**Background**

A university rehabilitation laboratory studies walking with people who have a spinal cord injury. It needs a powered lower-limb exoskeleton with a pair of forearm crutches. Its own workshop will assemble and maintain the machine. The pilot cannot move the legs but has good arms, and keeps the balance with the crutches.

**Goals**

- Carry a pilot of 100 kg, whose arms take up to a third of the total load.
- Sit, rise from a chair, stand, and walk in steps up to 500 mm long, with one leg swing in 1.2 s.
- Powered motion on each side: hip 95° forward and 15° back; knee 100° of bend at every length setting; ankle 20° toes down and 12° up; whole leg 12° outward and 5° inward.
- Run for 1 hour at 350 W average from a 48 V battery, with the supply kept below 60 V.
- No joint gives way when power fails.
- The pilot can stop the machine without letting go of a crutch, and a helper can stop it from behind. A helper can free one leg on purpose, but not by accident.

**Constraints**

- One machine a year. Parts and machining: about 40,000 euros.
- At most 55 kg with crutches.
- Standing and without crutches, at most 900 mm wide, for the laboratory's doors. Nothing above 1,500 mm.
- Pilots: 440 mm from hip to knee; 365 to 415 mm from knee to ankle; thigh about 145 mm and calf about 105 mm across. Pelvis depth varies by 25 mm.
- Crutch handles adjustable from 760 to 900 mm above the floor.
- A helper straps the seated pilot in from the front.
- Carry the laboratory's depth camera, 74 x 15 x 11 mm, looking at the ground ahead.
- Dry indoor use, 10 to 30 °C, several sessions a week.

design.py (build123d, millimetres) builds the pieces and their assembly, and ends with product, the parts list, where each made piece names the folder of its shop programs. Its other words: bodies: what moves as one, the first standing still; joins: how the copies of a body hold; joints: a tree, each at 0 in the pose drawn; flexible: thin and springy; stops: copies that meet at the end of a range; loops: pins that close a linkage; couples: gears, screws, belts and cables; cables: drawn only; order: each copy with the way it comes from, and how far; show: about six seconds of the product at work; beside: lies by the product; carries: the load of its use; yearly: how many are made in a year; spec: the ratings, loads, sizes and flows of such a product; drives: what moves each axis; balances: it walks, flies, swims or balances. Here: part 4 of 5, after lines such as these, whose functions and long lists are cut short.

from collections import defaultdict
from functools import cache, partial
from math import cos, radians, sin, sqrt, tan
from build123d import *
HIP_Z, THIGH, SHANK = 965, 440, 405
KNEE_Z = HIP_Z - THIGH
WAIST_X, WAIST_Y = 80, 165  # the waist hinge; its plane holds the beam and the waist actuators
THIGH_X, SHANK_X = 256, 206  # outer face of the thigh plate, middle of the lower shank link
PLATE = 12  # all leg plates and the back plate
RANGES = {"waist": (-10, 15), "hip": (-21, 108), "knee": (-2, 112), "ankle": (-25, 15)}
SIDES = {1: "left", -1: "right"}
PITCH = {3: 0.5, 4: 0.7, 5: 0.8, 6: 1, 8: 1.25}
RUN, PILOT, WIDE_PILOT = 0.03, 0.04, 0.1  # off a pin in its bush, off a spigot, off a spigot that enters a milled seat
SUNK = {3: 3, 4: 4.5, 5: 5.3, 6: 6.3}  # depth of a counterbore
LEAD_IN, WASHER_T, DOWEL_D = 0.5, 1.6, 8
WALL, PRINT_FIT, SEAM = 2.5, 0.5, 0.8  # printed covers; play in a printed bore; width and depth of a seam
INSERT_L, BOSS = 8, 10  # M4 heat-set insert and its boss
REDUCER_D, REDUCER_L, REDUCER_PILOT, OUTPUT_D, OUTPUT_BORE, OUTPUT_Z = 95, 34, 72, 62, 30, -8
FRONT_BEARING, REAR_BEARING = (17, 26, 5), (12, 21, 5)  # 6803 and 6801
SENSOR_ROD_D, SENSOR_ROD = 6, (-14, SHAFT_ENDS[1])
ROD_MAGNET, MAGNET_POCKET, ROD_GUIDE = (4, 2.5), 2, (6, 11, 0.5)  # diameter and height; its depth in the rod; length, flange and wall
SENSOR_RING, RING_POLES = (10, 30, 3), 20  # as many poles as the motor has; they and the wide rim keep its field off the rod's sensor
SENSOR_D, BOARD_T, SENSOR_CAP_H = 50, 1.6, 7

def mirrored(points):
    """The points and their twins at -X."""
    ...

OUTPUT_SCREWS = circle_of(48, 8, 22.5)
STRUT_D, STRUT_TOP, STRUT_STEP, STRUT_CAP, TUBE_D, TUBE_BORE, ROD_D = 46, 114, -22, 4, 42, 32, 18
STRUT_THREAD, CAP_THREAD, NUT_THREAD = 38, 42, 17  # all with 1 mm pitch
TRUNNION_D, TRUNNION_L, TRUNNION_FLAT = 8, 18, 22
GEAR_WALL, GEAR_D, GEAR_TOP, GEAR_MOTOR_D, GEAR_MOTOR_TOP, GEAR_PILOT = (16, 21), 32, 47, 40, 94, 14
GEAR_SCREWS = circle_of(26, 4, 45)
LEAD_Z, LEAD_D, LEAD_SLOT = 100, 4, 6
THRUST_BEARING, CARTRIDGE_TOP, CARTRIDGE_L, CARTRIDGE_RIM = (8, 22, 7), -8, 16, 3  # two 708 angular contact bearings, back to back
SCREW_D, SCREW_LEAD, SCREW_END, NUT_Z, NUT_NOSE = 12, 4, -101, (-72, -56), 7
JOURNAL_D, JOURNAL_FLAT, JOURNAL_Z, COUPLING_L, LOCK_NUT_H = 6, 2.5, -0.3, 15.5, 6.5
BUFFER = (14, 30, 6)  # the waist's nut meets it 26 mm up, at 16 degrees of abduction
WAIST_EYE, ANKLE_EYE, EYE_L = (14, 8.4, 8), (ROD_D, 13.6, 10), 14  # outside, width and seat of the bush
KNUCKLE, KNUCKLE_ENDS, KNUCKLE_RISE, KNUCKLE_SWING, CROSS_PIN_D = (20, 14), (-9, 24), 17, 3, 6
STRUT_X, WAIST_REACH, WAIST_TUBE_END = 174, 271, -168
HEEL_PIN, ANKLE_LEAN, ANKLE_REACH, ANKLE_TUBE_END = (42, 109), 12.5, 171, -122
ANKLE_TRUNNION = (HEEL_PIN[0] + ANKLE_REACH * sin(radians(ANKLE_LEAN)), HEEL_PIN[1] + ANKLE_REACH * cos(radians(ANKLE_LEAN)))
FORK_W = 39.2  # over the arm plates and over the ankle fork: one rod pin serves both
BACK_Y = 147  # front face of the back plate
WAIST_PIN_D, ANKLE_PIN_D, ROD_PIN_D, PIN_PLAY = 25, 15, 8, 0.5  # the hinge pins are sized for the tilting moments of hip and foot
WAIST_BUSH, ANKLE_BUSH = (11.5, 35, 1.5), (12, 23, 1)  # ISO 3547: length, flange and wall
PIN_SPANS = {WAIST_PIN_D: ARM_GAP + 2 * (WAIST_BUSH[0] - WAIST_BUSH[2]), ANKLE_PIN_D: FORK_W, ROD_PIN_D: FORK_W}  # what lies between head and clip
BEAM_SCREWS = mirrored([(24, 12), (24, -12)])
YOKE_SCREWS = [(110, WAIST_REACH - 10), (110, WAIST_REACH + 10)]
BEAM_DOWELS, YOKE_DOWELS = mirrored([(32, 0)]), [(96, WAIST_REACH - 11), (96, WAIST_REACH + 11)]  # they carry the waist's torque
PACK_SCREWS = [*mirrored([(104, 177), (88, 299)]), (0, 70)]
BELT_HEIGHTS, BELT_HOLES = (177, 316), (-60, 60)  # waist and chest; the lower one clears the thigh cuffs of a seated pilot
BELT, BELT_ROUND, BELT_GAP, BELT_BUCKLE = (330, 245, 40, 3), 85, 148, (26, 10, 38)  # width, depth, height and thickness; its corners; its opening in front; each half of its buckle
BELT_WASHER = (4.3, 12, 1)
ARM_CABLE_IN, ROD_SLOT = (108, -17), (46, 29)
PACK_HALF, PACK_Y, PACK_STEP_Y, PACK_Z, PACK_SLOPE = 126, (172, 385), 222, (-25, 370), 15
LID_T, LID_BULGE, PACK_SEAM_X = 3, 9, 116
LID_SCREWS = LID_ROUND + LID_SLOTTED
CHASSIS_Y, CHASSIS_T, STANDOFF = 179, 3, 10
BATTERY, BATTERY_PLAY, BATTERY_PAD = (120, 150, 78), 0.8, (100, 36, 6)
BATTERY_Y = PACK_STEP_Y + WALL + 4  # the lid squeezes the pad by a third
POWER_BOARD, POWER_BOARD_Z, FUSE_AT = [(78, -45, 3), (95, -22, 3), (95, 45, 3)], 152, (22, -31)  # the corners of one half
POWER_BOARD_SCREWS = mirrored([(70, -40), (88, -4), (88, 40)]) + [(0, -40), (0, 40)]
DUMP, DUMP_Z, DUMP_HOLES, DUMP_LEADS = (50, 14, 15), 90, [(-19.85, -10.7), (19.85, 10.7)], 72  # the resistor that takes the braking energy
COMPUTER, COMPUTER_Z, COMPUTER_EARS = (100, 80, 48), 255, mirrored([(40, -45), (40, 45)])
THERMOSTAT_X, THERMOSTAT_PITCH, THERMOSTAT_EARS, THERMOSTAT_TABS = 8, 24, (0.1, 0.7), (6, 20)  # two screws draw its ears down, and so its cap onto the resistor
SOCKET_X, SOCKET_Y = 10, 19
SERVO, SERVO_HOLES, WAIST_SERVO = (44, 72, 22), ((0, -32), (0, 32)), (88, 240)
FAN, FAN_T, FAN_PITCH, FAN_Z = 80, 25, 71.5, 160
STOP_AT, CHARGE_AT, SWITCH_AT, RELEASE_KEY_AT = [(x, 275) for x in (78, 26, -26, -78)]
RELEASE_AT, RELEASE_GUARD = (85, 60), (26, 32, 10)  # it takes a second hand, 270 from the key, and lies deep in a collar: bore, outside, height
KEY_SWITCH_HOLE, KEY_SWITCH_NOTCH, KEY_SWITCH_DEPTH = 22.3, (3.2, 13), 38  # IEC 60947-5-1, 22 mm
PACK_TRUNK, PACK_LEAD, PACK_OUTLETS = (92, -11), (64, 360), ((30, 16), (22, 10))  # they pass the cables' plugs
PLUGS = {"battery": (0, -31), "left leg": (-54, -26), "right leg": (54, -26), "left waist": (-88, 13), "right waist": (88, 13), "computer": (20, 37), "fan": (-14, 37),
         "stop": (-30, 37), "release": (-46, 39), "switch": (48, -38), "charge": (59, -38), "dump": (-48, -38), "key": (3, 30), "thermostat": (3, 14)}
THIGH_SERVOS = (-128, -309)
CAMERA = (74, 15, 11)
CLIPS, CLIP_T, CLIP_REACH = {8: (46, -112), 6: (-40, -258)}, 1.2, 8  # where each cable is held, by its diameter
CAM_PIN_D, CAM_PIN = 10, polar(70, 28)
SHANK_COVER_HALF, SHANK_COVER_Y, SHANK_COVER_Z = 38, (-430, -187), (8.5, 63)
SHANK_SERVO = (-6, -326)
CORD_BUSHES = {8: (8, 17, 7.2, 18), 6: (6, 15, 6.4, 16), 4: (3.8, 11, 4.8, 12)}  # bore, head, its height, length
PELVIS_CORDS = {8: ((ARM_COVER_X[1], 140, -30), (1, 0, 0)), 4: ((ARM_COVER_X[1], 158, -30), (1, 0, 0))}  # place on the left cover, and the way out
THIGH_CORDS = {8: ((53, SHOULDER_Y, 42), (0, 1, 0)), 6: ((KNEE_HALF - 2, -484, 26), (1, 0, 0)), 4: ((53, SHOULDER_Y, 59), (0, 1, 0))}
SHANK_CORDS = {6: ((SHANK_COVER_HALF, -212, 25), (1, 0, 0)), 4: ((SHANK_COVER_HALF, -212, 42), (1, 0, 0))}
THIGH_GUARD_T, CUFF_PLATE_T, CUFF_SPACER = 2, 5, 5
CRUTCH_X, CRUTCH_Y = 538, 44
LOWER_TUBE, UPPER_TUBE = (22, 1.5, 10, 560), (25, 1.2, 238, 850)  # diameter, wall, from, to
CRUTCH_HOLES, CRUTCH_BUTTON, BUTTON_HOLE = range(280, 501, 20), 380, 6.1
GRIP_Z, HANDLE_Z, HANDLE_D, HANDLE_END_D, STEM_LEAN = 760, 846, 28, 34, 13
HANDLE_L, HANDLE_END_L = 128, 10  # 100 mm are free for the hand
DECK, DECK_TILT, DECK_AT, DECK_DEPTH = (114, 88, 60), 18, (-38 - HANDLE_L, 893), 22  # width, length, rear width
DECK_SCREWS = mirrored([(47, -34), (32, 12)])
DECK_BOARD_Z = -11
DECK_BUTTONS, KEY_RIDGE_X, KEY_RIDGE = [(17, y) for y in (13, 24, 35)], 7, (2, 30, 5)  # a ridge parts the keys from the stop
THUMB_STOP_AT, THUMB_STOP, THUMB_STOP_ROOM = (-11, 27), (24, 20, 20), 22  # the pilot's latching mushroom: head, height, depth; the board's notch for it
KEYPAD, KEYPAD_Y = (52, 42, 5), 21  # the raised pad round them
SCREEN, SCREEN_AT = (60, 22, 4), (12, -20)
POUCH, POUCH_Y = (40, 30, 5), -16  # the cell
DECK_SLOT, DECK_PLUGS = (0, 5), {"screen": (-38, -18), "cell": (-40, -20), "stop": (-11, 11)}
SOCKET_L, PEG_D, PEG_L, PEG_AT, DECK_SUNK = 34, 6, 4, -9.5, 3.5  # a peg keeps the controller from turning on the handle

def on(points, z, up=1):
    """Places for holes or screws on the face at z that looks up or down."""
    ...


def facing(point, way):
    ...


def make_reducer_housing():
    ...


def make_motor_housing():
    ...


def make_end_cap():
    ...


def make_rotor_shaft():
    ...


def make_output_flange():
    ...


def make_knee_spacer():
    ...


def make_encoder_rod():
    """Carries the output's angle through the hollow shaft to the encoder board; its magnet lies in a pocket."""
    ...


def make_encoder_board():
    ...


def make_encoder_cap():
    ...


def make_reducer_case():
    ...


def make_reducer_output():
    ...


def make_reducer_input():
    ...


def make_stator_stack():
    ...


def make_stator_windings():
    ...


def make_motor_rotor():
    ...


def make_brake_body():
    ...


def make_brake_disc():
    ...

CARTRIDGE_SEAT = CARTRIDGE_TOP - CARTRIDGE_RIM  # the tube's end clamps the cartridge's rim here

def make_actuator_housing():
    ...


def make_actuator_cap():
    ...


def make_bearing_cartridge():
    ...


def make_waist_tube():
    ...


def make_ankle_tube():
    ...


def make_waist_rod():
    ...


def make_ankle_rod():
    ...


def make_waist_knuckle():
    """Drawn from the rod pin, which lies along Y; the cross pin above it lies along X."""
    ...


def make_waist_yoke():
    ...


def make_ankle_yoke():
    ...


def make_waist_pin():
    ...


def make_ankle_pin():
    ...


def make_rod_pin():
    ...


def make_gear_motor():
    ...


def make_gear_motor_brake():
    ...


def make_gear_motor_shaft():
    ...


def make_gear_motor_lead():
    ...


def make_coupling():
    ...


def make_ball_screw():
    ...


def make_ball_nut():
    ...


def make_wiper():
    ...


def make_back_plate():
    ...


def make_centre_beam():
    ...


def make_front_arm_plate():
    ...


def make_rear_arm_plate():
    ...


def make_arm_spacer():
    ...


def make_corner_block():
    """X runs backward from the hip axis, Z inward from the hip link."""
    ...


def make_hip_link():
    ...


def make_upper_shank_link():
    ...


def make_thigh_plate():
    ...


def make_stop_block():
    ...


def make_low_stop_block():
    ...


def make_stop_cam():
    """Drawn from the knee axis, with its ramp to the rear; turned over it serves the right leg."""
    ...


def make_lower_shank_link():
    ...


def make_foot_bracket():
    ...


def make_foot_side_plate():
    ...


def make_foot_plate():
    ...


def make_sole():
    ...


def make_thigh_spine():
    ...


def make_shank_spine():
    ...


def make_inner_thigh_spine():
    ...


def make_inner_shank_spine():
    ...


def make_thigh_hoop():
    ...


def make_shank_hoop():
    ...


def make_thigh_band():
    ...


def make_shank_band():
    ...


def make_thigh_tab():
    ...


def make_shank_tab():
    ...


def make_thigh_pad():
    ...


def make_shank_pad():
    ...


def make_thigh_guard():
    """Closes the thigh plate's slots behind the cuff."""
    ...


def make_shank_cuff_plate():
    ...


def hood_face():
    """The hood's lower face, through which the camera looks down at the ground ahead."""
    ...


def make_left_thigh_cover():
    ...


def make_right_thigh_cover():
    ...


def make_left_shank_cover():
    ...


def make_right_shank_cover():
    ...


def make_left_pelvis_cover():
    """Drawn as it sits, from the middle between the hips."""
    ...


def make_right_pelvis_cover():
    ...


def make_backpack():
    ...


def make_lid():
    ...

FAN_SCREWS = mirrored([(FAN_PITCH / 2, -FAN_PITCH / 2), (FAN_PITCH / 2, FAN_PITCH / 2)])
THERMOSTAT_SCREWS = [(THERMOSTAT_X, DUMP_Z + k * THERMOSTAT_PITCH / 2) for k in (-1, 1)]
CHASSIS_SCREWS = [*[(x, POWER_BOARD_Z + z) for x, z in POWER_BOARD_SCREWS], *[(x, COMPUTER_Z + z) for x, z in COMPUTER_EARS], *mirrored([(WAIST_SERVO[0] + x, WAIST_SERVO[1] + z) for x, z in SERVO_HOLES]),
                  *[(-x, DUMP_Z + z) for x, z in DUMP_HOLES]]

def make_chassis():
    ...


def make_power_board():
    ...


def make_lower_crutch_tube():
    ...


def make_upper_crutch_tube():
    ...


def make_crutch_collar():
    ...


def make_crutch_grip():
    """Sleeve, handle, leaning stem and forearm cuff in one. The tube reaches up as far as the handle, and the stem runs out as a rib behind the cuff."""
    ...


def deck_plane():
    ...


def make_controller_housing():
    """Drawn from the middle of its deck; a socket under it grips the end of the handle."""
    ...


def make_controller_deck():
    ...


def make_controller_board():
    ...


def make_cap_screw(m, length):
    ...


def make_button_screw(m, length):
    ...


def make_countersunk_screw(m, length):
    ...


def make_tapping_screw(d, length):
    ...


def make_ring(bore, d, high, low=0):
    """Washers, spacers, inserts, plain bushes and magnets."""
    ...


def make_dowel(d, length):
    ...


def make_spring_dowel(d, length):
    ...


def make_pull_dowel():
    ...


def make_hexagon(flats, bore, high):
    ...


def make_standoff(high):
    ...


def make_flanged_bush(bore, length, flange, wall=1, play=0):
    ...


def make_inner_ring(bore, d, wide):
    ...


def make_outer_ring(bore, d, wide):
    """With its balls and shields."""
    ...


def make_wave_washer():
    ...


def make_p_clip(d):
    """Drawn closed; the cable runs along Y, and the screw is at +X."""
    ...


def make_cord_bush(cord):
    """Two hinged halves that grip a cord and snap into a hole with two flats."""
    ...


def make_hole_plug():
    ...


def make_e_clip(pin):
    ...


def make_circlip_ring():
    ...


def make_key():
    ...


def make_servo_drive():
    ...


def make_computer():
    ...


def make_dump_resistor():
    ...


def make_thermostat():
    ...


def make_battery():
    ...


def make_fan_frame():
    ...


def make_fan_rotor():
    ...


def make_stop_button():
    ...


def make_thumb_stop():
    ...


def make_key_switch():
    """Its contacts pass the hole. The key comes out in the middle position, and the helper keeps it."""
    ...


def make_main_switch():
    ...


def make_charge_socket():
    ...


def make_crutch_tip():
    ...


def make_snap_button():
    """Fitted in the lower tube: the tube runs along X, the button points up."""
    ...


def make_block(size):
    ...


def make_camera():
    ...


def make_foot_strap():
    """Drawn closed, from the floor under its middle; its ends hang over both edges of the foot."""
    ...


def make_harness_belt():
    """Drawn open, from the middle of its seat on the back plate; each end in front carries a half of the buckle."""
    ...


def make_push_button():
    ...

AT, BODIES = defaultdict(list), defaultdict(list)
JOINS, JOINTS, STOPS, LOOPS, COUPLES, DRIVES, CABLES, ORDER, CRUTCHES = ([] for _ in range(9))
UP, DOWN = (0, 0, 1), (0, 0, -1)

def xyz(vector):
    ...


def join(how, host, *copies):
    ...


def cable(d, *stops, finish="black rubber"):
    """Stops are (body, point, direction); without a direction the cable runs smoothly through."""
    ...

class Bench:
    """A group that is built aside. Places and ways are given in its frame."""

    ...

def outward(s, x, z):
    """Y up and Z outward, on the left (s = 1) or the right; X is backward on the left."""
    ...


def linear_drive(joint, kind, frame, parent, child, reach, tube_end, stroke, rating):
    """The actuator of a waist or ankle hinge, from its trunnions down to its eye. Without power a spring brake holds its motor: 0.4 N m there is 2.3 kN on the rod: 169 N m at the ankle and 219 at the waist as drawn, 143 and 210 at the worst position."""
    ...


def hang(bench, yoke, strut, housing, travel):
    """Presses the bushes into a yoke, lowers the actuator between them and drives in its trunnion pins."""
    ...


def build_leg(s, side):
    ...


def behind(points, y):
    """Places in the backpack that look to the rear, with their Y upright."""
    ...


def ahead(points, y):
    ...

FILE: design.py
def build_backpack(pelvis):
    rear, deck, back = PACK_Y[1], CHASSIS_Y + CHASSIS_T, (0, 1, 0)
    box, rack, lid = (Bench(name, pelvis.frame, "pelvis") for name in ("backpack", "electronics", "lid"))
    shell = box.fit("Backpack")
    box.inserts(4, shell, behind(LID_SCREWS, rear))
    join("glue", shell, *box.drive("Battery pad", behind([(0, PACK_Z[0] + WALL + BATTERY[2] / 2)], PACK_STEP_Y + WALL + BATTERY_PAD[2]), rear - PACK_STEP_Y))
    box.drive("Spacer M5x20", ahead(PACK_SCREWS, CHASSIS_Y), 25)
    pelvis.take(box, back, 70)

    rack.fit("Chassis", ahead([(0, 0)], deck)[0])
    holes = [(x, POWER_BOARD_Z + z) for x, z in POWER_BOARD_SCREWS]
    rack.drive("Standoff", behind(holes, deck), 10)
    rack.drive("Power board", behind([(0, POWER_BOARD_Z)], deck + STANDOFF), 10)
    rack.drive("Screw M3x6", behind(holes, deck + STANDOFF + BOARD_T), 10)
    rack.drive("Computer", behind([(0, COMPUTER_Z)], deck), 20)
    rack.drive("Servo drive", behind(mirrored([WAIST_SERVO]), deck), 50)
    rack.drive("Dump resistor", behind([(0, DUMP_Z)], deck), 20)
    rack.drive("Screw M3x6", behind(CHASSIS_SCREWS[len(holes):], deck + 3), 60)
    rack.drive("Standoff M3x15", behind(THERMOSTAT_SCREWS, deck), 25)
    rack.drive("Thermostat", behind([(THERMOSTAT_X, DUMP_Z)], deck + DUMP[2]), 20)
    rack.drive("Screw M3x6", behind(THERMOSTAT_SCREWS, deck + DUMP[2] + THERMOSTAT_EARS[1]), 30)
    pelvis.take(rack, back, rear - CHASSIS_Y + 10)
    pelvis.drive("Screw M5x30", behind(PACK_SCREWS, deck), rear - CHASSIS_Y + 40)
    pelvis.fit("Battery", Pos(0, BATTERY_Y, PACK_Z[0] + WALL), back, rear - BATTERY_Y + 5)

    door, corners = lid.fit("Lid"), [(x, FAN_Z + z) for x, z in FAN_SCREWS]
    lid.inserts(4, door, ahead(corners, rear))
    hub = ahead([(0, FAN_Z)], rear)[0]
    lid.step([lid.lay("Fan frame", hub), lid.lay("Fan rotor", hub, "fan")], (0, -1, 0), 20)
    lid.drive("Screw M4x30", ahead(corners, rear - FAN_T), 35)
    lid.hinge("fan", "pelvis", "fan", (0, rear, FAN_Z), back)
    for name, at, nut, y in (("Stop button", STOP_AT, 16, rear), ("Release button", RELEASE_AT, 19, rear + LID_BULGE), ("Charge socket", CHARGE_AT, 16, rear),
                             ("Main switch", SWITCH_AT, 19, rear), ("Key switch", RELEASE_KEY_AT, 22, rear)):
        lid.drive(name, behind([at], y + LID_T), 45)
        lid.drive(f"Panel nut M{nut}", ahead([at], y), 40)
    pelvis.take(lid, back, 50)
    pelvis.drive("Button screw M4x10", behind(LID_SCREWS, rear + LID_T), 25)


def fit_belts(pelvis):
    front, face = (0, -1, 0), BACK_Y - BELT[3]
    screws = [(x, z) for z in BELT_HEIGHTS for x in BELT_HOLES]
    belts = [pelvis.lay("Harness belt", Pos(0, BACK_Y, z)) for z in BELT_HEIGHTS]
    pelvis.step(belts, front, 30)
    pelvis.drive("Washer M4", ahead(screws, face), 20)
    pelvis.drive("Button screw M4x10", ahead(screws, face - BELT_WASHER[2]), 25)


def build_crutch(s, side):
    crutch, upper = (Bench(f"{side} {name}", Pos(s * CRUTCH_X, CRUTCH_Y, 0), "pelvis") for name in ("crutch", "crutch top"))
    first = len(BODIES["pelvis"])
    tip = crutch.fit("Crutch tip")
    lower = crutch.fit("Lower crutch tube", Location(), UP, 45)
    snap = crutch.fit("Snap button", Plane((0, 0, CRUTCH_BUTTON), x_dir=UP, z_dir=(0, -1, 0)).location, UP, LOWER_TUBE[3] - CRUTCH_BUTTON + 40)
    tube = upper.fit("Upper crutch tube")
    grip = upper.fit("Crutch grip", Location(), UP, 70)
    join("glue", tube, grip, upper.fit("Crutch collar", Location(), DOWN, 20))
    end = facing((0, -HANDLE_L, HANDLE_Z), (0, -1, 0))
    upper.inserts(4, grip, [end])
    if s > 0:
        upper.drive("Button screw M4x10", [end], 15)
    else:
        housing = upper.fit("Controller housing", deck_plane().location, (0, -1, 0), 20)
        upper.drive("Screw M4x12", [end * Pos(0, 0, 4)], 60)
        upper.frame, normal = upper.frame * deck_plane().location, UP
        panel = Bench("controller deck", upper.frame, upper.body)
        join("glue", housing, upper.fit("Controller cell", Pos(0, POUCH_Y, 2 + POUCH[2] - DECK_DEPTH), normal, 25))  # by double-sided tape
        board = upper.fit("Controller board", Pos(0, 0, DECK_BOARD_Z), normal, 15)
        join("solder", board, *upper.drive("Push button", on(DECK_BUTTONS, DECK_BOARD_Z + BOARD_T), 10))
        join("glue", panel.fit("Controller deck"), panel.fit("Screen", Pos(*SCREEN_AT, -WALL), DOWN, 12))
        panel.drive("Thumb stop", on([THUMB_STOP_AT], KEYPAD[2]), 25)
        panel.drive("Panel nut M16", on([THUMB_STOP_AT], KEYPAD[2] - WALL, -1), 22)
        upper.take(panel, normal, 25)
        (x, y), top = DECK_PLUGS["screen"], DECK_BOARD_Z + BOARD_T
        for k in (-3, -1, 1, 3):
            cable(1, upper.via(SCREEN_AT[0] - SCREEN[0] / 2, y + k, -WALL - 2, (-1, 0, 0)), upper.via(x + 4, y + 0.6 * k, top + 2, (-1, 0, 0)))
        (x, y), (_, plug), tabs = THUMB_STOP_AT, DECK_PLUGS["stop"], KEYPAD[2] - THUMB_STOP[2]
        for k in (-3, -1, 1, 3):
            cable(1, upper.via(x + k, y - 2, tabs, DOWN), upper.via(x + 0.8 * k, y - 6, tabs - 3, (0, -1, 0)), upper.via(x + 0.6 * k, y - 9.2, DECK_BOARD_Z - 1, UP), upper.via(x + 0.6 * k, plug + 2, top + 2, (0, -1, 0)))
        x, y = DECK_PLUGS["cell"]
        for k, colour in ((-1, "red"), (1, "black")):
            cable(1.2, upper.via(-POUCH[0] / 2, y + k, 4.5 - DECK_DEPTH, (-1, 0, 0)), upper.via(x + 8, y + k, DECK_BOARD_Z - 2.5, (-1, 0, 0)), finish=f"{colour} plastic")
        upper.drive("Tapping screw", on(DECK_SCREWS, DECK_SUNK - DECK_DEPTH, -1), 22)
    crutch.take(upper, UP, LOWER_TUBE[3] - UPPER_TUBE[2] + 10)
    join("press", lower, tip)
    join("snap", snap, lower, tube)
    CRUTCHES.extend(BODIES["pelvis"][first:])
    return crutch


def lay_leg_cables(s, side):
    pelvis, arm = (Bench("", Pos(0, 0, HIP_Z), body) for body in ("pelvis", f"{side} arm"))
    thigh, shank = Bench("", outward(s, THIGH_X, HIP_Z), f"{side} thigh"), Bench("", outward(s, SHANK_X, KNEE_Z), f"{side} shank")
    p, a, t, k = (lambda x, y, z, way=None, bench=bench: bench.via(s * x, y, z, way and (s * way[0], *way[1:])) for bench in (pelvis, arm, thigh, shank))
    hip, knee, plug, deck = THIGH_SERVOS[0] - SOCKET_Y, THIGH_SERVOS[1] + SOCKET_Y, SERVO[2] - 4, CHASSIS_Y + CHASSIS_T
    clip = {d: t(x, y, d / 2 + CLIP_T, (0, -1, 0)) for d, (x, y) in CLIPS.items()}

    def gripped(via, cords, cord, way):
        """Through a strain relief bushing, outward (1) or inward (-1)."""
        (point, out), (_, _, head, length) = cords[cord], CORD_BUSHES[cord]
        return [via(*(Vector(point) + Vector(out) * along), tuple(Vector(out) * way)) for along in (head - length, head)][::way]

    # Nothing slides. Each cable is gripped on both sides of a joint, and a free loop hangs between, clear of every edge: about 290 mm at the hip and 240 at the knee.
    # Its ends stay 70 to 190 mm apart at the hip and 85 to 210 at the knee, over the whole range and every setting; the trunk bends on 29 mm or more at the hip.
    cable(8, board_plug(pelvis, f"{side} leg"), p(78, 250, 105), p(88, 280, 45), p(90, 256, -6), p(PACK_TRUNK[0] + 3, PACK_STEP_Y, PACK_TRUNK[1]), a(ARM_CABLE_IN[0] + 4, 200, ARM_CABLE_IN[1] - 2), a(140, 194, -24),
          a(180, 190, -32), a(206, 166, -33), a(232, 144, -32), *gripped(a, PELVIS_CORDS, 8, 1), a(347, 138, -9, (0.8, -0.1, 0.6)),
          t(119, 54, 119, (-0.4, 0.9, -0.1)), t(81, 99, 84, (-0.6, 0.1, -0.8)), t(61, 88, 55, (-0.4, -0.6, -0.65)), *gripped(t, THIGH_CORDS, 8, -1), t(56.8, 0, 42, (0, -1, 0)), t(55, -40, 39), t(50, -74, 20), clip[8],
          t(46, -150, 12), t(42, -182, 40), t(28, -180, 72), t(13, -155, 60), t(SOCKET_X, hip, plug, DOWN))
    cable(8, t(-SOCKET_X, hip, plug, UP), t(-4, -175, 62), t(4, -265, 62), t(SOCKET_X, knee, plug, DOWN))
    seat = SHANK_COVER_Z[1] - WALL - 9 - plug
    cable(6, t(-SOCKET_X, knee, plug, UP), t(-14, -280, 52), t(-24, -240, 62), t(-36, -208, 38), t(-40, -224, 10), clip[6], t(-44, -305, 10), t(-53, -365, 22), t(-61, -425, 26), t(-50, -478, 26),
          t(-8, -502, 26), t(32, -493, 26), *gripped(t, THIGH_CORDS, 6, 1), t(112, -495, 22, (1, -0.8, -0.2)), k(80, -201, 34, (-1, -0.5, -0.4)), *gripped(k, SHANK_CORDS, 6, -1),
          k(11, -230, 27), k(12, -258, 28), k(13, -286, 13), k(SHANK_SERVO[0] + SOCKET_X, SHANK_SERVO[1] + SOCKET_Y, seat, UP))
    strut = Bench("", ankle_frame(s), f"{side} ankle strut")
    cable(4, k(SHANK_SERVO[0] + SOCKET_X, SHANK_SERVO[1], seat, DOWN), k(14, -318, 17), k(25, -290, 22), k(23, -255, 36), k(19, -228, 42), *gripped(k, SHANK_CORDS, 4, 1),
          k(80, -216, 42), k(130, -214, 28), strut.via(72, 0, LEAD_Z - 6.5, UP))
    strut, (x, z) = Bench("", waist_frame(s), f"{side} waist strut"), WAIST_SERVO
    cable(4, strut.via(82, 0, LEAD_Z, (1, 0, 0)), p(PACK_LEAD[0], PACK_Y[0] + 1, PACK_LEAD[1], (-1, 1, -0.3)), p(62, 205, 335), p(88, 236, 290), p(x + SOCKET_X, deck + plug, z + SOCKET_Y, (0, -1, 0)))
    cable(6, board_plug(pelvis, f"{side} waist"), p(84, 232, 192), p(x - SOCKET_X, deck + plug, z - SOCKET_Y, (0, -1, 0)))
    if s < 0:
        x, y, z = hood_face().origin - hood_face().z_dir * CAMERA[2]
        cable(4, t(x, y, z, (1, 0.6, 0)), t(-40, -82, 40), t(0, -70, 29), t(34, -62, 36), t(50, -36, 55), t(55, 0, 59), *gripped(t, THIGH_CORDS, 4, 1), t(57, 80, 69, (0.3, 0.75, 0.6)), t(77, 94, 99, (0.7, 0, 0.7)),
              t(125, 54, 128, (0.55, -0.85, 0)), a(350, 153, -9, (-0.8, 0.2, -0.6)), *gripped(a, PELVIS_CORDS, 4, -1), a(232, 165, -32), a(205, 190, -32), a(175, 202, -31), a(140, 201, -24), a(112, 192, -12), a(ARM_CABLE_IN[0] - 5, 199, ARM_CABLE_IN[1] + 2),
              p(PACK_TRUNK[0] - 5, PACK_STEP_Y, PACK_TRUNK[1]), p(83, 256, -4), p(80, 282, 48),
              p(50, 262, 150), p(27, 226, 190), p(27, 205, 205), p(27, deck + 20, COMPUTER_Z - COMPUTER[1] / 2 + 6, UP))


def board_plug(pelvis, name, way=(0, 1, 0)):
    x, z = PLUGS[name]
    return pelvis.via(-x, CHASSIS_Y + CHASSIS_T + STANDOFF + BOARD_T, POWER_BOARD_Z + z, way)


def lay_pack_cables(pelvis):
    p, rear, forward = pelvis.via, PACK_Y[1] + LID_T, (0, -1, 0)
    socket = BATTERY_Y + BATTERY[1] - 20, PACK_Z[0] + WALL + BATTERY[2] - 9
    cable(8, p(0, *socket, UP), p(0, 320, 100), board_plug(pelvis, "battery", forward))
    # The lid's leads hang in bights, so that it comes off far enough to reach their plugs.
    for name, (x, z), deep in (("stop", STOP_AT, 34), ("key", RELEASE_KEY_AT, KEY_SWITCH_DEPTH), ("charge", CHARGE_AT, 16), ("switch", SWITCH_AT, 28)):
        end = -PLUGS[name][0]
        cable(4, p(x, rear - deep, z, forward), p(x, 320, 230), p(x, 305, 130), p((x + end) / 2, 272, 118), p(end, 245, POWER_BOARD_Z + 0.8 * PLUGS[name][1]), board_plug(pelvis, name, forward))
    x, z = RELEASE_AT
    cable(4, p(x, rear + LID_BULGE - 28, z, forward), p(x + 8, 335, 45), p(x + 14, 305, 80), p(x + 8, 290, 170), p(64, 250, 195), board_plug(pelvis, "release", forward))
    for way in (1, -1):
        y, z = CHASSIS_Y + CHASSIS_T + DUMP[2] + THERMOSTAT_TABS[1], DUMP_Z + way * THERMOSTAT_TABS[0]
        cable(2, p(THERMOSTAT_X, y, z, (0, 1, 0)), p(THERMOSTAT_X + 2 * way, y + 16, DUMP_Z + 16), p(4 + 2 * way, y + 19, POWER_BOARD_Z - 6), board_plug(pelvis, "thermostat", forward))
    for way in (1, -1):
        x, y = way * DUMP_LEADS / 2, CHASSIS_Y + CHASSIS_T + DUMP[2] / 2
        cable(2.5, p(x, y, DUMP_Z, (0, 1, 0)), p(x + 2, y + 20, DUMP_Z + 2), p(44 + 2 * way, y + 28, DUMP_Z + 12), board_plug(pelvis, "dump", forward))
    cable(2.5, p(30, PACK_Y[1] - FAN_T, FAN_Z + 30, forward), p(30, 330, 150), p(26, 290, 80), p(20, 245, 170), board_plug(pelvis, "fan", forward))
    cable(3, board_plug(pelvis, "computer"), p(-17, 203, 193), p(-10, 205, 204), p(-9, CHASSIS_Y + CHASSIS_T + 20, COMPUTER_Z - COMPUTER[1] / 2 + 6, UP))


def waist_frame(s):
    return Plane((s * STRUT_X, WAIST_Y, HIP_Z + WAIST_REACH), x_dir=(-s, 0, 0), z_dir=UP).location


def ankle_frame(s):
    lean = radians(ANKLE_LEAN)
    return Plane((s * SHANK_X, *ANKLE_TRUNNION), x_dir=(0, cos(lean), -sin(lean)), z_dir=(0, sin(lean), cos(lean))).location


def build_robot():
    pelvis = Bench("robot", Pos(0, 0, HIP_Z), "pelvis")
    face = BACK_Y + SUNK[6]
    beam = pelvis.fit("Centre beam", ahead([(0, 0)], WAIST_Y)[0])
    plate, = pelvis.drive("Back plate", ahead([(0, 0)], BACK_Y + PLATE), 15)
    pelvis.drive("Screw M6x20", ahead(BEAM_SCREWS, face), 30)

    def dowel(points, host):
        dowels = pelvis.drive("Dowel 8x24", ahead(points, BACK_Y + 24), 30)
        for piece in (plate, host):
            join("press", piece, *dowels)

    dowel(BEAM_DOWELS, beam)
    for s, side in SIDES.items():
        joint, arm, trunnion = f"{side} waist", f"{side} arm", (s * STRUT_X, WAIST_Y, WAIST_REACH)
        yoke = pelvis.fit("Waist yoke", Pos(trunnion) * Rot(0, 0 if s > 0 else 180, 0), (0, 1, 0), 45)
        pelvis.drive("Screw M6x16", ahead([(s * x, z) for x, z in YOKE_SCREWS], face), 25)
        dowel([(s * x, z) for x, z in YOKE_DOWELS], yoke)
        pelvis.hinge(joint, "pelvis", arm, (s * WAIST_X, WAIST_Y, 0), (0, -s, 0), RANGES["waist"])
        pelvis.take(build_leg(s, side), (s, 0, 0), 200)
        join("press", beam, pelvis.pin("Waist pin", WAIST_PIN_D, ahead([(s * WAIST_X, 0)], WAIST_Y - (PIN_SPANS[WAIST_PIN_D] + PIN_PLAY) / 2)[0], UP))
        hang(pelvis, yoke, *linear_drive(joint, "Waist", waist_frame(s), "pelvis", arm, WAIST_REACH, WAIST_TUBE_END, (-17, 25), {"rated": 85, "peak": 200, "speed": 40}), WAIST_REACH + 90)
        pelvis.body = arm
        pelvis.pin("Rod pin", ROD_PIN_D, ahead([(s * STRUT_X, 0)], WAIST_Y - FORK_W / 2)[0], UP)
        pelvis.body = "pelvis"
        lay_leg_cables(s, side)
    build_backpack(pelvis)
    lay_pack_cables(pelvis)
    fit_belts(pelvis)
    for s, side in SIDES.items():
        pelvis.take(build_crutch(s, side), (s, 0, 0), 100)
    ORDER.extend(pelvis.steps)


build_robot()

AL6061, AL7075, STAINLESS, PIN_STEEL, PA12 = "aluminium 6061-T6", "aluminium 7075-T6", "stainless steel 303", "alloy steel 42CrMo4", "PA12"
SILVER, GRAPHITE, BLUE, BLACK, RED = "#a3a9b4 anodised aluminium", "#3a3a3a anodised aluminium", "#1f18a8 paint", "#1c1c1c plastic", "#c0281e plastic"
CUFF_GREY, LIGHT_GREY, WEBBING, FOAM = "#4a4a4a plastic", "#a3a9b4 plastic", "#454545 fabric", "#303030 foam"
STANDARDS = {"Screw": "ISO4762", "Button screw": "ISO7380", "Countersunk screw": "ISO10642"}  # class 10.9 or better; every thread in metal takes medium thread locker
REDUCER = "cycloidal reducer 95, 73 to 1, 85 N m, 170 N m peak, 425 N m at an emergency stop, with roller output bearing and seals"
TORQUE_MOTOR = "frameless torque motor 85 x 13, bore 51, 48 V, 1.4 N m, 3.9 N m peak, 2400 rpm, with three leads"
BRAKE = "slim spring-applied brake 3.2 N m, 24 V, 15 W to open and 2 W to hold, bore 20, 71 x 19"
GEAR_MOTOR = "brushless gear motor 40, 48 V 100 W, 0.22 N m, planetary gearbox 3.7 to 1 for 1 N m and 2 N m peak, multi-turn encoder, spring-applied brake 0.4 N m at 24 V 6 W"
BALL_SCREW = "ball screw and cylindrical nut 12 x 4, thread 77 long, 8.8 kN"
ANGULAR_BEARING = "angular contact ball bearing 708A, 8 x 22 x 7, 30 degrees, 1.5 kN static"
COOLING_FAN = "cooling fan 80 x 25, 12 V 2 W, 64 m3/h"


def thread(d, start, end, pitch=None, male=False):
    return {"male": male, "d": d, "pitch": pitch or PITCH[d], "from": xyz(start), "to": xyz(end)}


def made(folder, material, finish, threads=None):
    return {"folder": folder, "material": material, "finish": finish, **({"threads": threads} if threads else {})}


def unit(name, material, grams, threads=None, finish=None):
    return {"bought": name, "material": material, "finish": finish or material, "grams": grams, **({"threads": threads} if threads else {})}


TUBE_THREAD = [thread(STRUT_THREAD, (0, 0, CARTRIDGE_SEAT), (0, 0, STRUT_STEP + 2.2), 1, True)]
ROD_THREAD = [thread(NUT_THREAD, (0, 0, NUT_Z[0]), (0, 0, NUT_Z[0] - NUT_NOSE - 0.5), 1)]


def placed(name, piece):
    return [place * piece for place in AT[name]]


if __name__ == "__main__":
    assembly = Compound(children=[
        *placed("Back plate", make_back_plate()),  # Back plate
        *placed("Centre beam", make_centre_beam()),  # Centre beam
        *placed("Front arm plate", make_front_arm_plate()),  # Front arm plate
        *placed("Rear arm plate", make_rear_arm_plate()),  # Rear arm plate
        *placed("Arm spacer", make_arm_spacer()),  # Arm spacer
        *placed("Corner block", make_corner_block()),  # Corner block
        *placed("Hip link", make_hip_link()),  # Hip link
        *placed("Waist yoke", make_waist_yoke()),  # Waist yoke
        *placed("Thigh plate", make_thigh_plate()),  # Thigh plate
        *placed("Stop block", make_stop_block()),  # Stop block
        *placed("Low stop block", make_low_stop_block()),  # Low stop block
        *placed("Stop cam", make_stop_cam()),  # Stop cam
        *placed("Knee spacer", make_knee_spacer()),  # Knee spacer
        *placed("Upper shank link", make_upper_shank_link()),  # Upper shank link
        *placed("Lower shank link", make_lower_shank_link()),  # Lower shank link
        *placed("Ankle yoke", make_ankle_yoke()),  # Ankle yoke
        *placed("Foot bracket", make_foot_bracket()),  # Foot bracket
        *placed("Foot side plate", make_foot_side_plate()),  # Foot side plate
        *placed("Foot plate", make_foot_plate()),  # Foot plate
        *placed("Sole", make_sole()),  # Sole
        *placed("Reducer housing", make_reducer_housing()),  # Reducer housing
        *placed("Motor housing", make_motor_housing()),  # Motor housing
        *placed("End cap", make_end_cap()),  # End cap
        *placed("Rotor shaft", make_rotor_shaft()),  # Rotor shaft
        *placed("Output flange", make_output_flange()),  # Output flange
        *placed("Encoder rod", make_encoder_rod()),  # Encoder rod
        *placed("Encoder board", make_encoder_board()),  # Encoder board
        *placed("Encoder cap", make_encoder_cap()),  # Encoder cap
        *placed("Actuator housing", make_actuator_housing()),  # Actuator housing
        *placed("Actuator cap", make_actuator_cap()),  # Actuator cap
        *placed("Bearing cartridge", make_bearing_cartridge()),  # Bearing cartridge
        *placed("Waist tube", make_waist_tube()),  # Waist tube
        *placed("Ankle tube", make_ankle_tube()),  # Ankle tube
        *placed("Waist rod", make_waist_rod()),  # Waist rod
        *placed("Ankle rod", make_ankle_rod()),  # Ankle rod
        *placed("Waist knuckle", make_waist_knuckle()),  # Waist knuckle
        *placed("Waist pin", make_waist_pin()),  # Waist pin
        *placed("Ankle pin", make_ankle_pin()),  # Ankle pin
        *placed("Rod pin", make_rod_pin()),  # Rod pin
        *placed("Thigh guard", make_thigh_guard()),  # Thigh guard
        *placed("Shank cuff plate", make_shank_cuff_plate()),  # Shank cuff plate
        *placed("Thigh spine", make_thigh_spine()),  # Thigh spine
        *placed("Shank spine", make_shank_spine()),  # Shank spine
        *placed("Inner thigh spine", make_inner_thigh_spine()),  # Inner thigh spine
        *placed("Inner shank spine", make_inner_shank_spine()),  # Inner shank spine
        *placed("Thigh hoop", make_thigh_hoop()),  # Thigh hoop
        *placed("Shank hoop", make_shank_hoop()),  # Shank hoop
        *placed("Thigh band", make_thigh_band()),  # Thigh band
        *placed("Shank band", make_shank_band()),  # Shank band
        *placed("Thigh tab", make_thigh_tab()),  # Thigh tab
        *placed("Shank tab", make_shank_tab()),  # Shank tab
        *placed("Thigh pad", make_thigh_pad()),  # Thigh pad
        *placed("Shank pad", make_shank_pad()),  # Shank pad
        *placed("Left thigh cover", make_left_thigh_cover()),  # Left thigh cover
        *placed("Right thigh cover", make_right_thigh_cover()),  # Right thigh cover
        *placed("Left shank cover", make_left_shank_cover()),  # Left shank cover
        *placed("Right shank cover", make_right_shank_cover()),  # Right shank cover
        *placed("Left pelvis cover", make_left_pelvis_cover()),  # Left pelvis cover
        *placed("Right pelvis cover", make_right_pelvis_cover()),  # Right pelvis cover
        *placed("Backpack", make_backpack()),  # Backpack
        *placed("Lid", make_lid()),  # Lid
        *placed("Chassis", make_chassis()),  # Chassis
        *placed("Power board", make_power_board()),  # Power board
        *placed("Lower crutch tube", make_lower_crutch_tube()),  # Lower crutch tube
        *placed("Upper crutch tube", make_upper_crutch_tube()),  # Upper crutch tube
        *placed("Crutch collar", make_crutch_collar()),  # Crutch collar
        *placed("Crutch grip", make_crutch_grip()),  # Crutch grip
        *placed("Controller housing", make_controller_housing()),  # Controller housing
        *placed("Controller deck", make_controller_deck()),  # Controller deck
        *placed("Controller board", make_controller_board()),  # Controller board
        *placed("Reducer case", make_reducer_case()),  # Reducer case
        *placed("Reducer output", make_reducer_output()),  # Reducer output
        *placed("Reducer input", make_reducer_input()),  # Reducer input
        *placed("Stator stack", make_stator_stack()),  # Stator stack
        *placed("Stator windings", make_stator_windings()),  # Stator windings
        *placed("Motor rotor", make_motor_rotor()),  # Motor rotor
        *placed("Brake body", make_brake_body()),  # Brake body
        *placed("Brake disc", make_brake_disc()),  # Brake disc
        *placed("Key", make_key()),  # Key
        *placed("Ring magnet", make_ring(*SENSOR_RING)),  # Ring magnet
        *placed("Rod guide", make_flanged_bush(SENSOR_ROD_D, *ROD_GUIDE, play=PILOT)),  # Rod guide
        *placed("Wave washer", make_wave_washer()),  # Wave washer
        *placed("Rod magnet", make_ring(0, *ROD_MAGNET)),  # Rod magnet
        *placed("Gear motor", make_gear_motor()),  # Gear motor
        *placed("Gear motor shaft", make_gear_motor_shaft()),  # Gear motor shaft
        *placed("Gear motor brake", make_gear_motor_brake()),  # Gear motor brake
        *placed("Gear motor lead", make_gear_motor_lead()),  # Gear motor lead
        *placed("Coupling", make_coupling()),  # Coupling
        *placed("Ball screw", make_ball_screw()),  # Ball screw
        *placed("Ball nut", make_ball_nut()),  # Ball nut
        *placed("Lock nut", make_hexagon(14, 8, LOCK_NUT_H)),  # Lock nut
        *placed("Lead sleeve", make_ring(2.6, 5.15, 9)),  # Lead sleeve
        *placed("Wiper", make_wiper()),  # Wiper
        *placed("Waist buffer", make_ring(*BUFFER)),  # Waist buffer
        *placed("Rod bush", make_flanged_bush(ROD_D, 12, 26)),  # Rod bush
        *placed("Waist bush", make_flanged_bush(WAIST_PIN_D, *WAIST_BUSH)),  # Waist bush
        *placed("Ankle bush", make_flanged_bush(ANKLE_PIN_D, *ANKLE_BUSH)),  # Ankle bush
        *placed("Trunnion bush", make_flanged_bush(TRUNNION_D, 5.5, 15)),  # Trunnion bush
        *placed("Eye bush", make_ring(ROD_PIN_D, ROD_PIN_D + 2, 12)),  # Eye bush
        *placed("Cross bush", make_ring(CROSS_PIN_D, WAIST_EYE[2], 8)),  # Cross bush
        *placed("Bearing 708 outer", make_outer_ring(*THRUST_BEARING)),  # Bearing 708 outer
        *placed("Bearing 708 inner", make_inner_ring(*THRUST_BEARING)),  # Bearing 708 inner
        *placed("Bearing 6803 outer", make_outer_ring(*FRONT_BEARING)),  # Bearing 6803 outer
        *placed("Bearing 6803 inner", make_inner_ring(*FRONT_BEARING)),  # Bearing 6803 inner
        *placed("Bearing 6801 outer", make_outer_ring(*REAR_BEARING)),  # Bearing 6801 outer
        *placed("Bearing 6801 inner", make_inner_ring(*REAR_BEARING)),  # Bearing 6801 inner
        *placed("Servo drive", make_servo_drive()),  # Servo drive
        *placed("Computer", make_computer()),  # Computer
        *placed("Dump resistor", make_dump_resistor()),  # Dump resistor
        *placed("Thermostat", make_thermostat()),  # Thermostat
        *placed("Battery", make_battery()),  # Battery
        *placed("Battery pad", make_block(BATTERY_PAD)),  # Battery pad
        *placed("Cable clip 8", make_p_clip(8)),  # Cable clip 8
        *placed("Cable clip 6", make_p_clip(6)),  # Cable clip 6
        *placed("Cord bush 8", make_cord_bush(8)),  # Cord bush 8
        *placed("Cord bush 6", make_cord_bush(6)),  # Cord bush 6
        *placed("Cord bush 4", make_cord_bush(4)),  # Cord bush 4
        *placed("Hole plug", make_hole_plug()),  # Hole plug
        *placed("Fan frame", make_fan_frame()),  # Fan frame
        *placed("Fan rotor", make_fan_rotor()),  # Fan rotor
        *placed("Stop button", make_stop_button()),  # Stop button
        *placed("Thumb stop", make_thumb_stop()),  # Thumb stop
        *placed("Main switch", make_main_switch()),  # Main switch
        *placed("Release button", make_main_switch()),  # Release button
        *placed("Key switch", make_key_switch()),  # Key switch
        *placed("Charge socket", make_charge_socket()),  # Charge socket
        *placed("Panel nut M16", make_hexagon(19, 16, 3)),  # Panel nut M16
        *placed("Panel nut M19", make_hexagon(22, 19, 3)),  # Panel nut M19
        *placed("Panel nut M22", make_ring(22, 28.6, 5)),  # Panel nut M22
        *placed("Depth camera", make_camera()),  # Depth camera
        *placed("Crutch tip", make_crutch_tip()),  # Crutch tip
        *placed("Snap button", make_snap_button()),  # Snap button
        *placed("Screen", make_block(SCREEN)),  # Screen
        *placed("Controller cell", make_block(POUCH)),  # Controller cell
        *placed("Push button", make_push_button()),  # Push button
        *placed("Standoff", make_standoff(STANDOFF)),  # Standoff
        *placed("Standoff M3x15", make_standoff(DUMP[2])),  # Standoff M3x15
        *placed("Spacer M5x5", make_ring(5.3, 10, CUFF_SPACER)),  # Spacer M5x5
        *placed("Spacer M5x20", make_ring(5.3, 10, CHASSIS_Y - BACK_Y - PLATE)),  # Spacer M5x20
        *placed("Insert M3", make_ring(3, 4, 6, -6)),  # Insert M3
        *placed("Insert M4", make_ring(4, 5, INSERT_L, -INSERT_L)),  # Insert M4
        *placed("Foot strap", make_foot_strap()),  # Foot strap
        *placed("Harness belt", make_harness_belt()),  # Harness belt
        *placed("Washer M4", make_ring(*BELT_WASHER)),  # Washer M4
        *placed("Washer M6", make_ring(6.4, 12, WASHER_T)),  # Washer M6
        *placed("Washer M8", make_ring(8.4, 16, WASHER_T)),  # Washer M8
        *placed("Tapping screw", make_tapping_screw(2.9, 16)),  # Tapping screw
        *placed("Dowel 6x20", make_dowel(CROSS_PIN_D, KNUCKLE[0])),  # Dowel 6x20
        *placed("Dowel 6x35", make_spring_dowel(6, 35)),  # Dowel 6x35
        *placed("Dowel 8x20", make_dowel(8, 20)),  # Dowel 8x20
        *placed("Dowel 8x24", make_spring_dowel(8, 24)),  # Dowel 8x24
        *placed("Dowel 8x35", make_spring_dowel(8, 35)),  # Dowel 8x35
        *placed("Dowel 10x30", make_dowel(CAM_PIN_D, 30)),  # Dowel 10x30
        *placed("Trunnion pin", make_pull_dowel()),  # Trunnion pin

        *placed("E-clip 6", make_e_clip(ROD_PIN_D)),  # E-clip 6
        *placed("E-clip 12", make_e_clip(ANKLE_PIN_D)),  # E-clip 12
        *placed("Circlip 25", make_circlip_ring()),  # Circlip 25
        *placed("Screw M3x6", make_cap_screw(3, 6)),  # Screw M3x6
        *placed("Screw M3x8", make_cap_screw(3, 8)),  # Screw M3x8
        *placed("Screw M3x10", make_cap_screw(3, 10)),  # Screw M3x10
        *placed("Screw M3x12", make_cap_screw(3, 12)),  # Screw M3x12
        *placed("Screw M3x25", make_cap_screw(3, 25)),  # Screw M3x25
        *placed("Screw M4x12", make_cap_screw(4, 12)),  # Screw M4x12
        *placed("Screw M4x16", make_cap_screw(4, 16)),  # Screw M4x16
        *placed("Screw M4x20", make_cap_screw(4, 20)),  # Screw M4x20
        *placed("Screw M4x25", make_cap_screw(4, 25)),  # Screw M4x25
        *placed("Screw M4x30", make_cap_screw(4, 30)),  # Screw M4x30
        *placed("Screw M5x16", make_cap_screw(5, 16)),  # Screw M5x16
        *placed("Screw M5x25", make_cap_screw(5, 25)),  # Screw M5x25
        *placed("Screw M5x30", make_cap_screw(5, 30)),  # Screw M5x30
        *placed("Screw M5x50", make_cap_screw(5, 50)),  # Screw M5x50
        *placed("Screw M6x16", make_cap_screw(6, 16)),  # Screw M6x16
        *placed("Screw M6x20", make_cap_screw(6, 20)),  # Screw M6x20
        *placed("Screw M6x30", make_cap_screw(6, 30)),  # Screw M6x30
        *placed("Screw M6x40", make_cap_screw(6, 40)),  # Screw M6x40
        *placed("Screw M8x25", make_cap_screw(8, 25)),  # Screw M8x25
        *placed("Button screw M4x10", make_button_screw(4, 10)),  # Button screw M4x10
        *placed("Button screw M5x10", make_button_screw(5, 10)),  # Button screw M5x10
        *placed("Button screw M5x12", make_button_screw(5, 12)),  # Button screw M5x12
        *placed("Button screw M5x16", make_button_screw(5, 16)),  # Button screw M5x16
        *placed("Button screw M5x20", make_button_screw(5, 20)),  # Button screw M5x20
        *placed("Countersunk screw M3x6", make_countersunk_screw(3, 6)),  # Countersunk screw M3x6
        *placed("Countersunk screw M5x20", make_countersunk_screw(5, 20)),  # Countersunk screw M5x20
        *placed("Countersunk screw M5x40", make_countersunk_screw(5, 40)),  # Countersunk screw M5x40
    ])

product = {
    "name": "HERMES lower-limb exoskeleton with crutches",
    "yearly": 1,
    "pieces": {
        "Back plate": made("back_plate", AL7075, SILVER),
        "Centre beam": made("centre_beam", AL7075, SILVER),
        "Front arm plate": made("front_arm_plate", AL7075, SILVER),
        "Rear arm plate": made("rear_arm_plate", AL7075, SILVER),
        "Arm spacer": made("arm_spacer", AL6061, SILVER),
        "Corner block": made("corner_block", AL7075, SILVER),
        "Hip link": made("hip_link", AL7075, SILVER),
        "Waist yoke": made("waist_yoke", AL7075, SILVER),
        "Thigh plate": made("thigh_plate", AL7075, SILVER),
        "Stop block": made("stop_block", AL6061, SILVER),
        "Low stop block": made("low_stop_block", AL6061, SILVER),
        "Stop cam": made("stop_cam", AL7075, SILVER),
        "Knee spacer": made("knee_spacer", AL6061, SILVER),
        "Upper shank link": made("upper_shank_link", AL7075, SILVER),
        "Lower shank link": made("lower_shank_link", AL7075, SILVER),
        "Ankle yoke": made("ankle_yoke", AL7075, SILVER),
        "Foot bracket": made("foot_bracket", AL7075, SILVER),
        "Foot side plate": made("foot_side_plate", AL7075, SILVER),
        "Foot plate": made("foot_plate", AL7075, SILVER),
        "Sole": made("sole", "rubber", "black rubber"),
        "Reducer housing": made("reducer_housing", AL6061, SILVER),
        "Motor housing": made("motor_housing", AL6061, SILVER),
        "End cap": made("end_cap", AL6061, SILVER),
        "Rotor shaft": made("rotor_shaft", AL7075, "aluminium"),
        "Output flange": made("output_flange", AL7075, SILVER),
        "Encoder rod": made("encoder_rod", STAINLESS, "stainless steel"),
        "Encoder board": made("encoder_board", "FR4", "green plastic"),
        "Encoder cap": made("encoder_cap", PA12, "grey plastic"),
        "Actuator housing": made("actuator_housing", AL6061, GRAPHITE, [thread(STRUT_THREAD, (0, 0, STRUT_STEP), (0, 0, CARTRIDGE_SEAT), 1), thread(CAP_THREAD, (0, 0, STRUT_TOP), (0, 0, STRUT_TOP - 7), 1)]),
        "Actuator cap": made("actuator_cap", AL6061, SILVER, [thread(CAP_THREAD, (0, 0, STRUT_TOP - 6), (0, 0, STRUT_TOP - 2), 1, True)]),
        "Bearing cartridge": made("bearing_cartridge", AL6061, "aluminium"),
        "Waist tube": made("waist_tube", AL6061, GRAPHITE, TUBE_THREAD),
        "Ankle tube": made("ankle_tube", AL6061, GRAPHITE, TUBE_THREAD),
        "Waist rod": made("waist_rod", STAINLESS, "stainless steel", ROD_THREAD),
        "Ankle rod": made("ankle_rod", STAINLESS, "stainless steel", ROD_THREAD),
        "Waist knuckle": made("waist_knuckle", AL7075, SILVER),
        "Waist pin": made("waist_pin", PIN_STEEL, "nickel"),
        "Ankle pin": made("ankle_pin", PIN_STEEL, "nickel"),
        "Rod pin": made("rod_pin", PIN_STEEL, "nickel"),
        "Thigh guard": made("thigh_guard", AL6061, GRAPHITE),
        "Shank cuff plate": made("shank_cuff_plate", AL6061, GRAPHITE),
        "Thigh spine": made("thigh_spine", PA12, CUFF_GREY),
        "Shank spine": made("shank_spine", PA12, CUFF_GREY),
        "Inner thigh spine": made("inner_thigh_spine", PA12, CUFF_GREY),
        "Inner shank spine": made("inner_shank_spine", PA12, CUFF_GREY),
        "Thigh hoop": made("thigh_hoop", AL7075, GRAPHITE),
        "Shank hoop": made("shank_hoop", AL7075, GRAPHITE),
        "Thigh band": made("thigh_band", "fabric", WEBBING),
        "Shank band": made("shank_band", "fabric", WEBBING),
        "Thigh tab": made("thigh_tab", "fabric", WEBBING),
        "Shank tab": made("shank_tab", "fabric", WEBBING),
        "Thigh pad": made("thigh_pad", "foam", FOAM),
        "Shank pad": made("shank_pad", "foam", FOAM),
        "Left thigh cover": made("left_thigh_cover", PA12, BLUE),
        "Right thigh cover": made("right_thigh_cover", PA12, BLUE),
        "Left shank cover": made("left_shank_cover", PA12, BLUE),
        "Right shank cover": made("right_shank_cover", PA12, BLUE),
        "Left pelvis cover": made("left_pelvis_cover", PA12, BLUE),
        "Right pelvis cover": made("right_pelvis_cover", PA12, BLUE),
        "Backpack": made("backpack", PA12, BLUE),
        "Lid": made("lid", PA12, BLUE),
        "Chassis": made("chassis", "aluminium 5052-H32", "aluminium"),
        "Power board": made("power_board", "FR4", "green plastic"),
        "Lower crutch tube": made("lower_crutch_tube", AL6061, SILVER),
        "Upper crutch tube": made("upper_crutch_tube", AL6061, SILVER),
        "Crutch collar": made("crutch_collar", PA12, BLACK),
        "Crutch grip": made("crutch_grip", PA12, BLACK),
        "Controller housing": made("controller_housing", PA12, LIGHT_GREY),
        "Controller deck": made("controller_deck", PA12, LIGHT_GREY),
        "Controller board": made("controller_board", "FR4", "green plastic"),
        "Reducer case": unit(REDUCER, "steel", 1030),
        "Reducer output": unit(REDUCER, "steel", 750, [thread(6, (x, y, OUTPUT_Z), (x, y, OUTPUT_Z + 14)) for x, y in OUTPUT_SCREWS]),
        "Reducer input": unit(REDUCER, "steel", 120),
        "Stator stack": unit(TORQUE_MOTOR, "steel", 164),
        "Stator windings": unit(TORQUE_MOTOR, "copper", 172),
        "Motor rotor": unit(TORQUE_MOTOR, "steel", 120),
        "Brake body": unit(BRAKE, "steel", 365),
        "Brake disc": unit(BRAKE, "steel", 35),
        "Key": unit("parallel key DIN6885 A 5 x 5 x 20, steel C45", "steel", 3.7),
        "Ring magnet": unit("encoder ring magnet 30 x 10 x 3, 20 poles round its face, bonded neodymium", "steel", 11),
        "Rod guide": unit("flanged plain bush 6 x 7 x 6, flange 11, plastic", "PA6-GF30", 0.1, finish="grey plastic"),
        "Wave washer": {**unit("wave spring washer for bearing 6801, 20.6 x 17.6 x 0.25, 25 N", "spring steel", 0.18), "flexible": True},
        "Rod magnet": unit("encoder magnet 4 x 2.5, neodymium, magnetised across its diameter", "steel", 0.24, finish="nickel"),
        "Gear motor": unit(GEAR_MOTOR, "steel", 470, [thread(3, (x, y, GEAR_WALL[1]), (x, y, GEAR_WALL[1] + 7)) for x, y in GEAR_SCREWS], "blackened steel"),
        "Gear motor shaft": unit(GEAR_MOTOR, "steel", 6),
        "Gear motor brake": unit(GEAR_MOTOR, "steel", 85),
        "Gear motor lead": unit(GEAR_MOTOR, "PVC", 8, finish=LIGHT_GREY),
        "Coupling": unit("Oldham coupling 16 x 15.5, D bores 6, 2 N m", "aluminium", 8),
        "Ball screw": unit(BALL_SCREW, "steel", 75, [thread(8, (0, 0, JOURNAL_Z), (0, 0, CARTRIDGE_TOP - 1), 1, True)]),
        "Ball nut": unit(BALL_SCREW, "steel", 48, [thread(NUT_THREAD, (0, 0, NUT_Z[0]), (0, 0, NUT_Z[0] - NUT_NOSE), 1, True)]),
        "Lock nut": unit("precision lock nut M8 x 1, 14 across flats, with radial set screw on a brass pad", "steel", 6, [thread(8, (0, 0, 0), (0, 0, LOCK_NUT_H), 1)]),
        "Lead sleeve": unit("rubber grommet sleeve 2.6 x 5 x 9", "rubber", 0.2, finish="black rubber"),
        "Wiper": unit("rod wiper 18 x 24 x 4, NBR", "rubber NBR", 1, finish="black rubber"),
        "Waist buffer": unit("polyurethane buffer washer 30 x 14 x 6, 95 Shore A", "TPU", 4, finish="black rubber"),
        "Rod bush": unit("flanged composite bush 18 x 20 x 12, flange 26", "steel", 6.5),
        "Waist bush": unit("flanged composite bush 25 x 28 x 11.5, flange 35", "steel", 14.7),
        "Ankle bush": unit("flanged composite bush 15 x 17 x 12, flange 23", "steel", 5.9),
        "Trunnion bush": unit("flanged composite bush 8 x 10 x 5.5, flange 15", "steel", 1.9),
        "Eye bush": unit("wrapped composite bush 8 x 10 x 12", "steel", 2.5),
        "Cross bush": unit("wrapped composite bush 6 x 8 x 8", "steel", 1.3),
        "Bearing 708 outer": unit(ANGULAR_BEARING, "bearing steel 100Cr6", 8.5, finish="steel"),
        "Bearing 708 inner": unit(ANGULAR_BEARING, "bearing steel 100Cr6", 3.5, finish="steel"),
        "Bearing 6803 outer": {"bought": "BEARING 6803"},
        "Bearing 6803 inner": {"bought": "BEARING 6803"},
        "Bearing 6801 outer": {"bought": "BEARING 6801"},
        "Bearing 6801 inner": {"bought": "BEARING 6801"},
        "Servo drive": unit("brushless servo drive 48 V, 15 A, 30 A peak, CAN, encoder and analogue Hall inputs, safe torque off, 24 V brake output with release input", "aluminium", 70, finish=BLACK),
        "Computer": unit("embedded computer 12 V 20 W with CAN, USB 3 and radio", "aluminium", 350, finish=BLACK),
        "Dump resistor": unit("aluminium-housed wirewound resistor 10 ohm, 50 W, 250 W for 5 s", "aluminium", 32),
        "Thermostat": unit("snap disc thermostat KSD301 with bracket, opens at 100 C, 10 A", "bakelite", 6.1, finish=BLACK),
        "Battery": unit("lithium-ion battery pack 48 V 10 Ah, 40 A, with protection, balancing and thermistor", "PVC", 2200, finish="#2f6fb5 plastic"),
        "Battery pad": unit("self-adhesive foam pad 100 x 36 x 6", "foam", 3, finish=FOAM),
        "Cable clip 8": {**unit("nylon P-clip 8 mm, 10 wide, M4, black", "PA6", 0.75, finish=BLACK), "flexible": True},
        "Cable clip 6": {**unit("nylon P-clip 6 mm, 10 wide, M4, black", "PA6", 0.65, finish=BLACK), "flexible": True},
        "Cord bush 8": unit("strain relief bushing, hole 14 x 12.6, round cord 8", "PA6", 2.1, finish=BLACK),
        "Cord bush 6": unit("strain relief bushing, hole 12 x 10.8, round cord 6", "PA6", 1.5, finish=BLACK),
        "Cord bush 4": unit("strain relief bushing, hole 8 x 7.3, round cord 3.8", "PA6", 0.5, finish=BLACK),
        "Hole plug": unit("hole plug 13 mm, flat head 16.5, panel 0.8 to 3.2", "PA6", 0.7, finish="#1f18a8 plastic"),
        "Fan frame": unit(COOLING_FAN, "PBT-GF30", 43.5, finish=BLACK),
        "Fan rotor": unit(COOLING_FAN, "PBT-GF30", 30, finish=BLACK),
        "Stop button": unit("emergency stop button M16, red mushroom 30, 2 NC, 60 V 3 A", "PA6", 20, [thread(16, (0, 0, 0), (0, 0, -10), 1, True)], RED),
        "Thumb stop": unit("emergency stop button M16, short body, red mushroom 24, latching, twist release, 2 NC", "PA6", 10, [thread(16, (0, 0, 0), (0, 0, -10), 1, True)], RED),
        "Main switch": unit("latching push switch 19 mm, 60 V 5 A", "stainless steel 304", 22, [thread(19, (0, 0, 0), (0, 0, -12), 1, True)]),
        "Release button": unit("flush push switch 19 mm, momentary, 60 V 5 A", "stainless steel 304", 22, [thread(19, (0, 0, 0), (0, 0, -12), 1, True)]),
        "Key switch": unit("one-piece key selector 22 mm, centre off, sprung back from both sides, 2 NO, 60 V 5 A", "PA6", 35, [thread(22, (0, 0, -2), (0, 0, -16), 1.5, True)], BLACK),
        "Charge socket": unit("circular panel socket GX16, 3 poles, 7 A", "zinc", 12, [thread(16, (0, 0, 0), (0, 0, -9), 1, True)], "chrome"),
        "Panel nut M16": unit("panel nut M16 x 1", "brass", 2.8, [thread(16, (0, 0, 0), (0, 0, 3), 1)], "chrome"),
        "Panel nut M19": unit("panel nut M19 x 1", "brass", 3.4, [thread(19, (0, 0, 0), (0, 0, 3), 1)], "chrome"),
        "Panel nut M22": unit("panel ring nut M22 x 1.5", "PA6", 1.5, [thread(22, (0, 0, 0), (0, 0, 5), 1.5)], "grey plastic"),
        "Depth camera": unit("stereo depth camera module 74 x 15 x 11, USB 5 V 2 W", "aluminium", 25, finish=BLACK),
        "Crutch tip": unit("rubber crutch tip for 22 mm tube", "rubber", 42, finish="black rubber"),
        "Snap button": {**unit("tube snap button 6 mm, single, for 22 mm tube", "spring steel", 4), "flexible": True},
        "Screen": unit("OLED display module 60 x 22, 3.3 V, I2C", "glass", 12, finish=BLACK),
        "Controller cell": unit("lithium polymer cell 503040, 3.7 V 600 mAh, with protection and thermistor", "aluminium", 12),
        "Push button": unit("tact switch 6 x 6, long stem, with round cap 8", "PA6", 0.6, finish=RED),
        "Standoff": unit("hexagon standoff M3 x 10, male and female, brass", "brass", 2, [thread(3, (0, 0, 0), (0, 0, -6), male=True), thread(3, (0, 0, STANDOFF), (0, 0, 3))]),
        "Standoff M3x15": unit("hexagon standoff M3 x 15, male and female, brass", "brass", 3.3, [thread(3, (0, 0, 0), (0, 0, -6), male=True), thread(3, (0, 0, DUMP[2]), (0, 0, DUMP[2] - 7))]),
        "Spacer M5x5": unit("aluminium round spacer M5 x 5, plain, outside 10", "aluminium", 0.75),
        "Spacer M5x20": unit("aluminium round spacer M5 x 20, plain, outside 10", "aluminium", 3),
        "Insert M3": {"bought": "INSERT M3x6"},
        "Insert M4": {"bought": "INSERT M4x8"},
        "Foot strap": {**unit("padded instep strap 38 wide, adjustable, with quick buckle and two eyelets M5 at each end", "fabric", 40, finish=WEBBING), "flexible": True},
        "Harness belt": {**unit("padded trunk belt 40 wide, adjustable, with side-release buckle in front and two eyelets M4 behind", "fabric", 100, finish=WEBBING), "flexible": True},
        "Washer M4": unit("large washer M4, 4.3 x 12 x 1", "steel", 0.8),
        "Washer M6": {"bought": "ISO7089 M6"},
        "Washer M8": {"bought": "ISO7089 M8"},
        "Tapping screw": {"bought": "TAPPING 2.9x16"},
        "Dowel 6x20": unit("hardened dowel pin 6 m6 x 20, steel, ISO 8734", "hardened steel", 4.4, finish="steel"),
        "Dowel 6x35": unit("slotted spring pin ISO 8752 6 x 35, heavy duty, 26.04 kN", "spring steel", 4.6, finish="blackened steel"),
        "Dowel 8x20": unit("hardened dowel pin 8 m6 x 20, steel, ISO 8734", "hardened steel", 7.9, finish="steel"),
        "Dowel 8x24": unit("slotted spring pin ISO 8752 8 x 24, heavy duty, 42.76 kN", "spring steel", 5.3, finish="blackened steel"),
        "Dowel 8x35": unit("slotted spring pin ISO 8752 8 x 35, heavy duty, 42.76 kN", "spring steel", 7.8, finish="blackened steel"),
        "Dowel 10x30": unit("hardened dowel pin 10 m6 x 30, steel, ISO 8734", "hardened steel", 18.4, finish="steel"),
        "Trunnion pin": unit("hardened dowel pin 8 m6 x 18 with M5 pulling thread, steel, ISO 8735", "hardened steel", 6, finish="steel"),
        "E-clip 6": {"bought": "DIN6799 6"},
        "E-clip 12": {"bought": "DIN6799 12"},
        "Circlip 25": unit("shaft circlip DIN 471 25 x 1.2, groove 23.9 x 1.3", "spring steel", 1.838, finish="blackened steel"),
        **{name: {"bought": f"{STANDARDS[kind]} {size}"} for name in AT for kind, _, size in [name.rpartition(" ")] if kind in STANDARDS},
    },
    "bodies": BODIES,
    "joins": JOINS,
    "joints": JOINTS,
    "stops": STOPS,
    "loops": LOOPS,
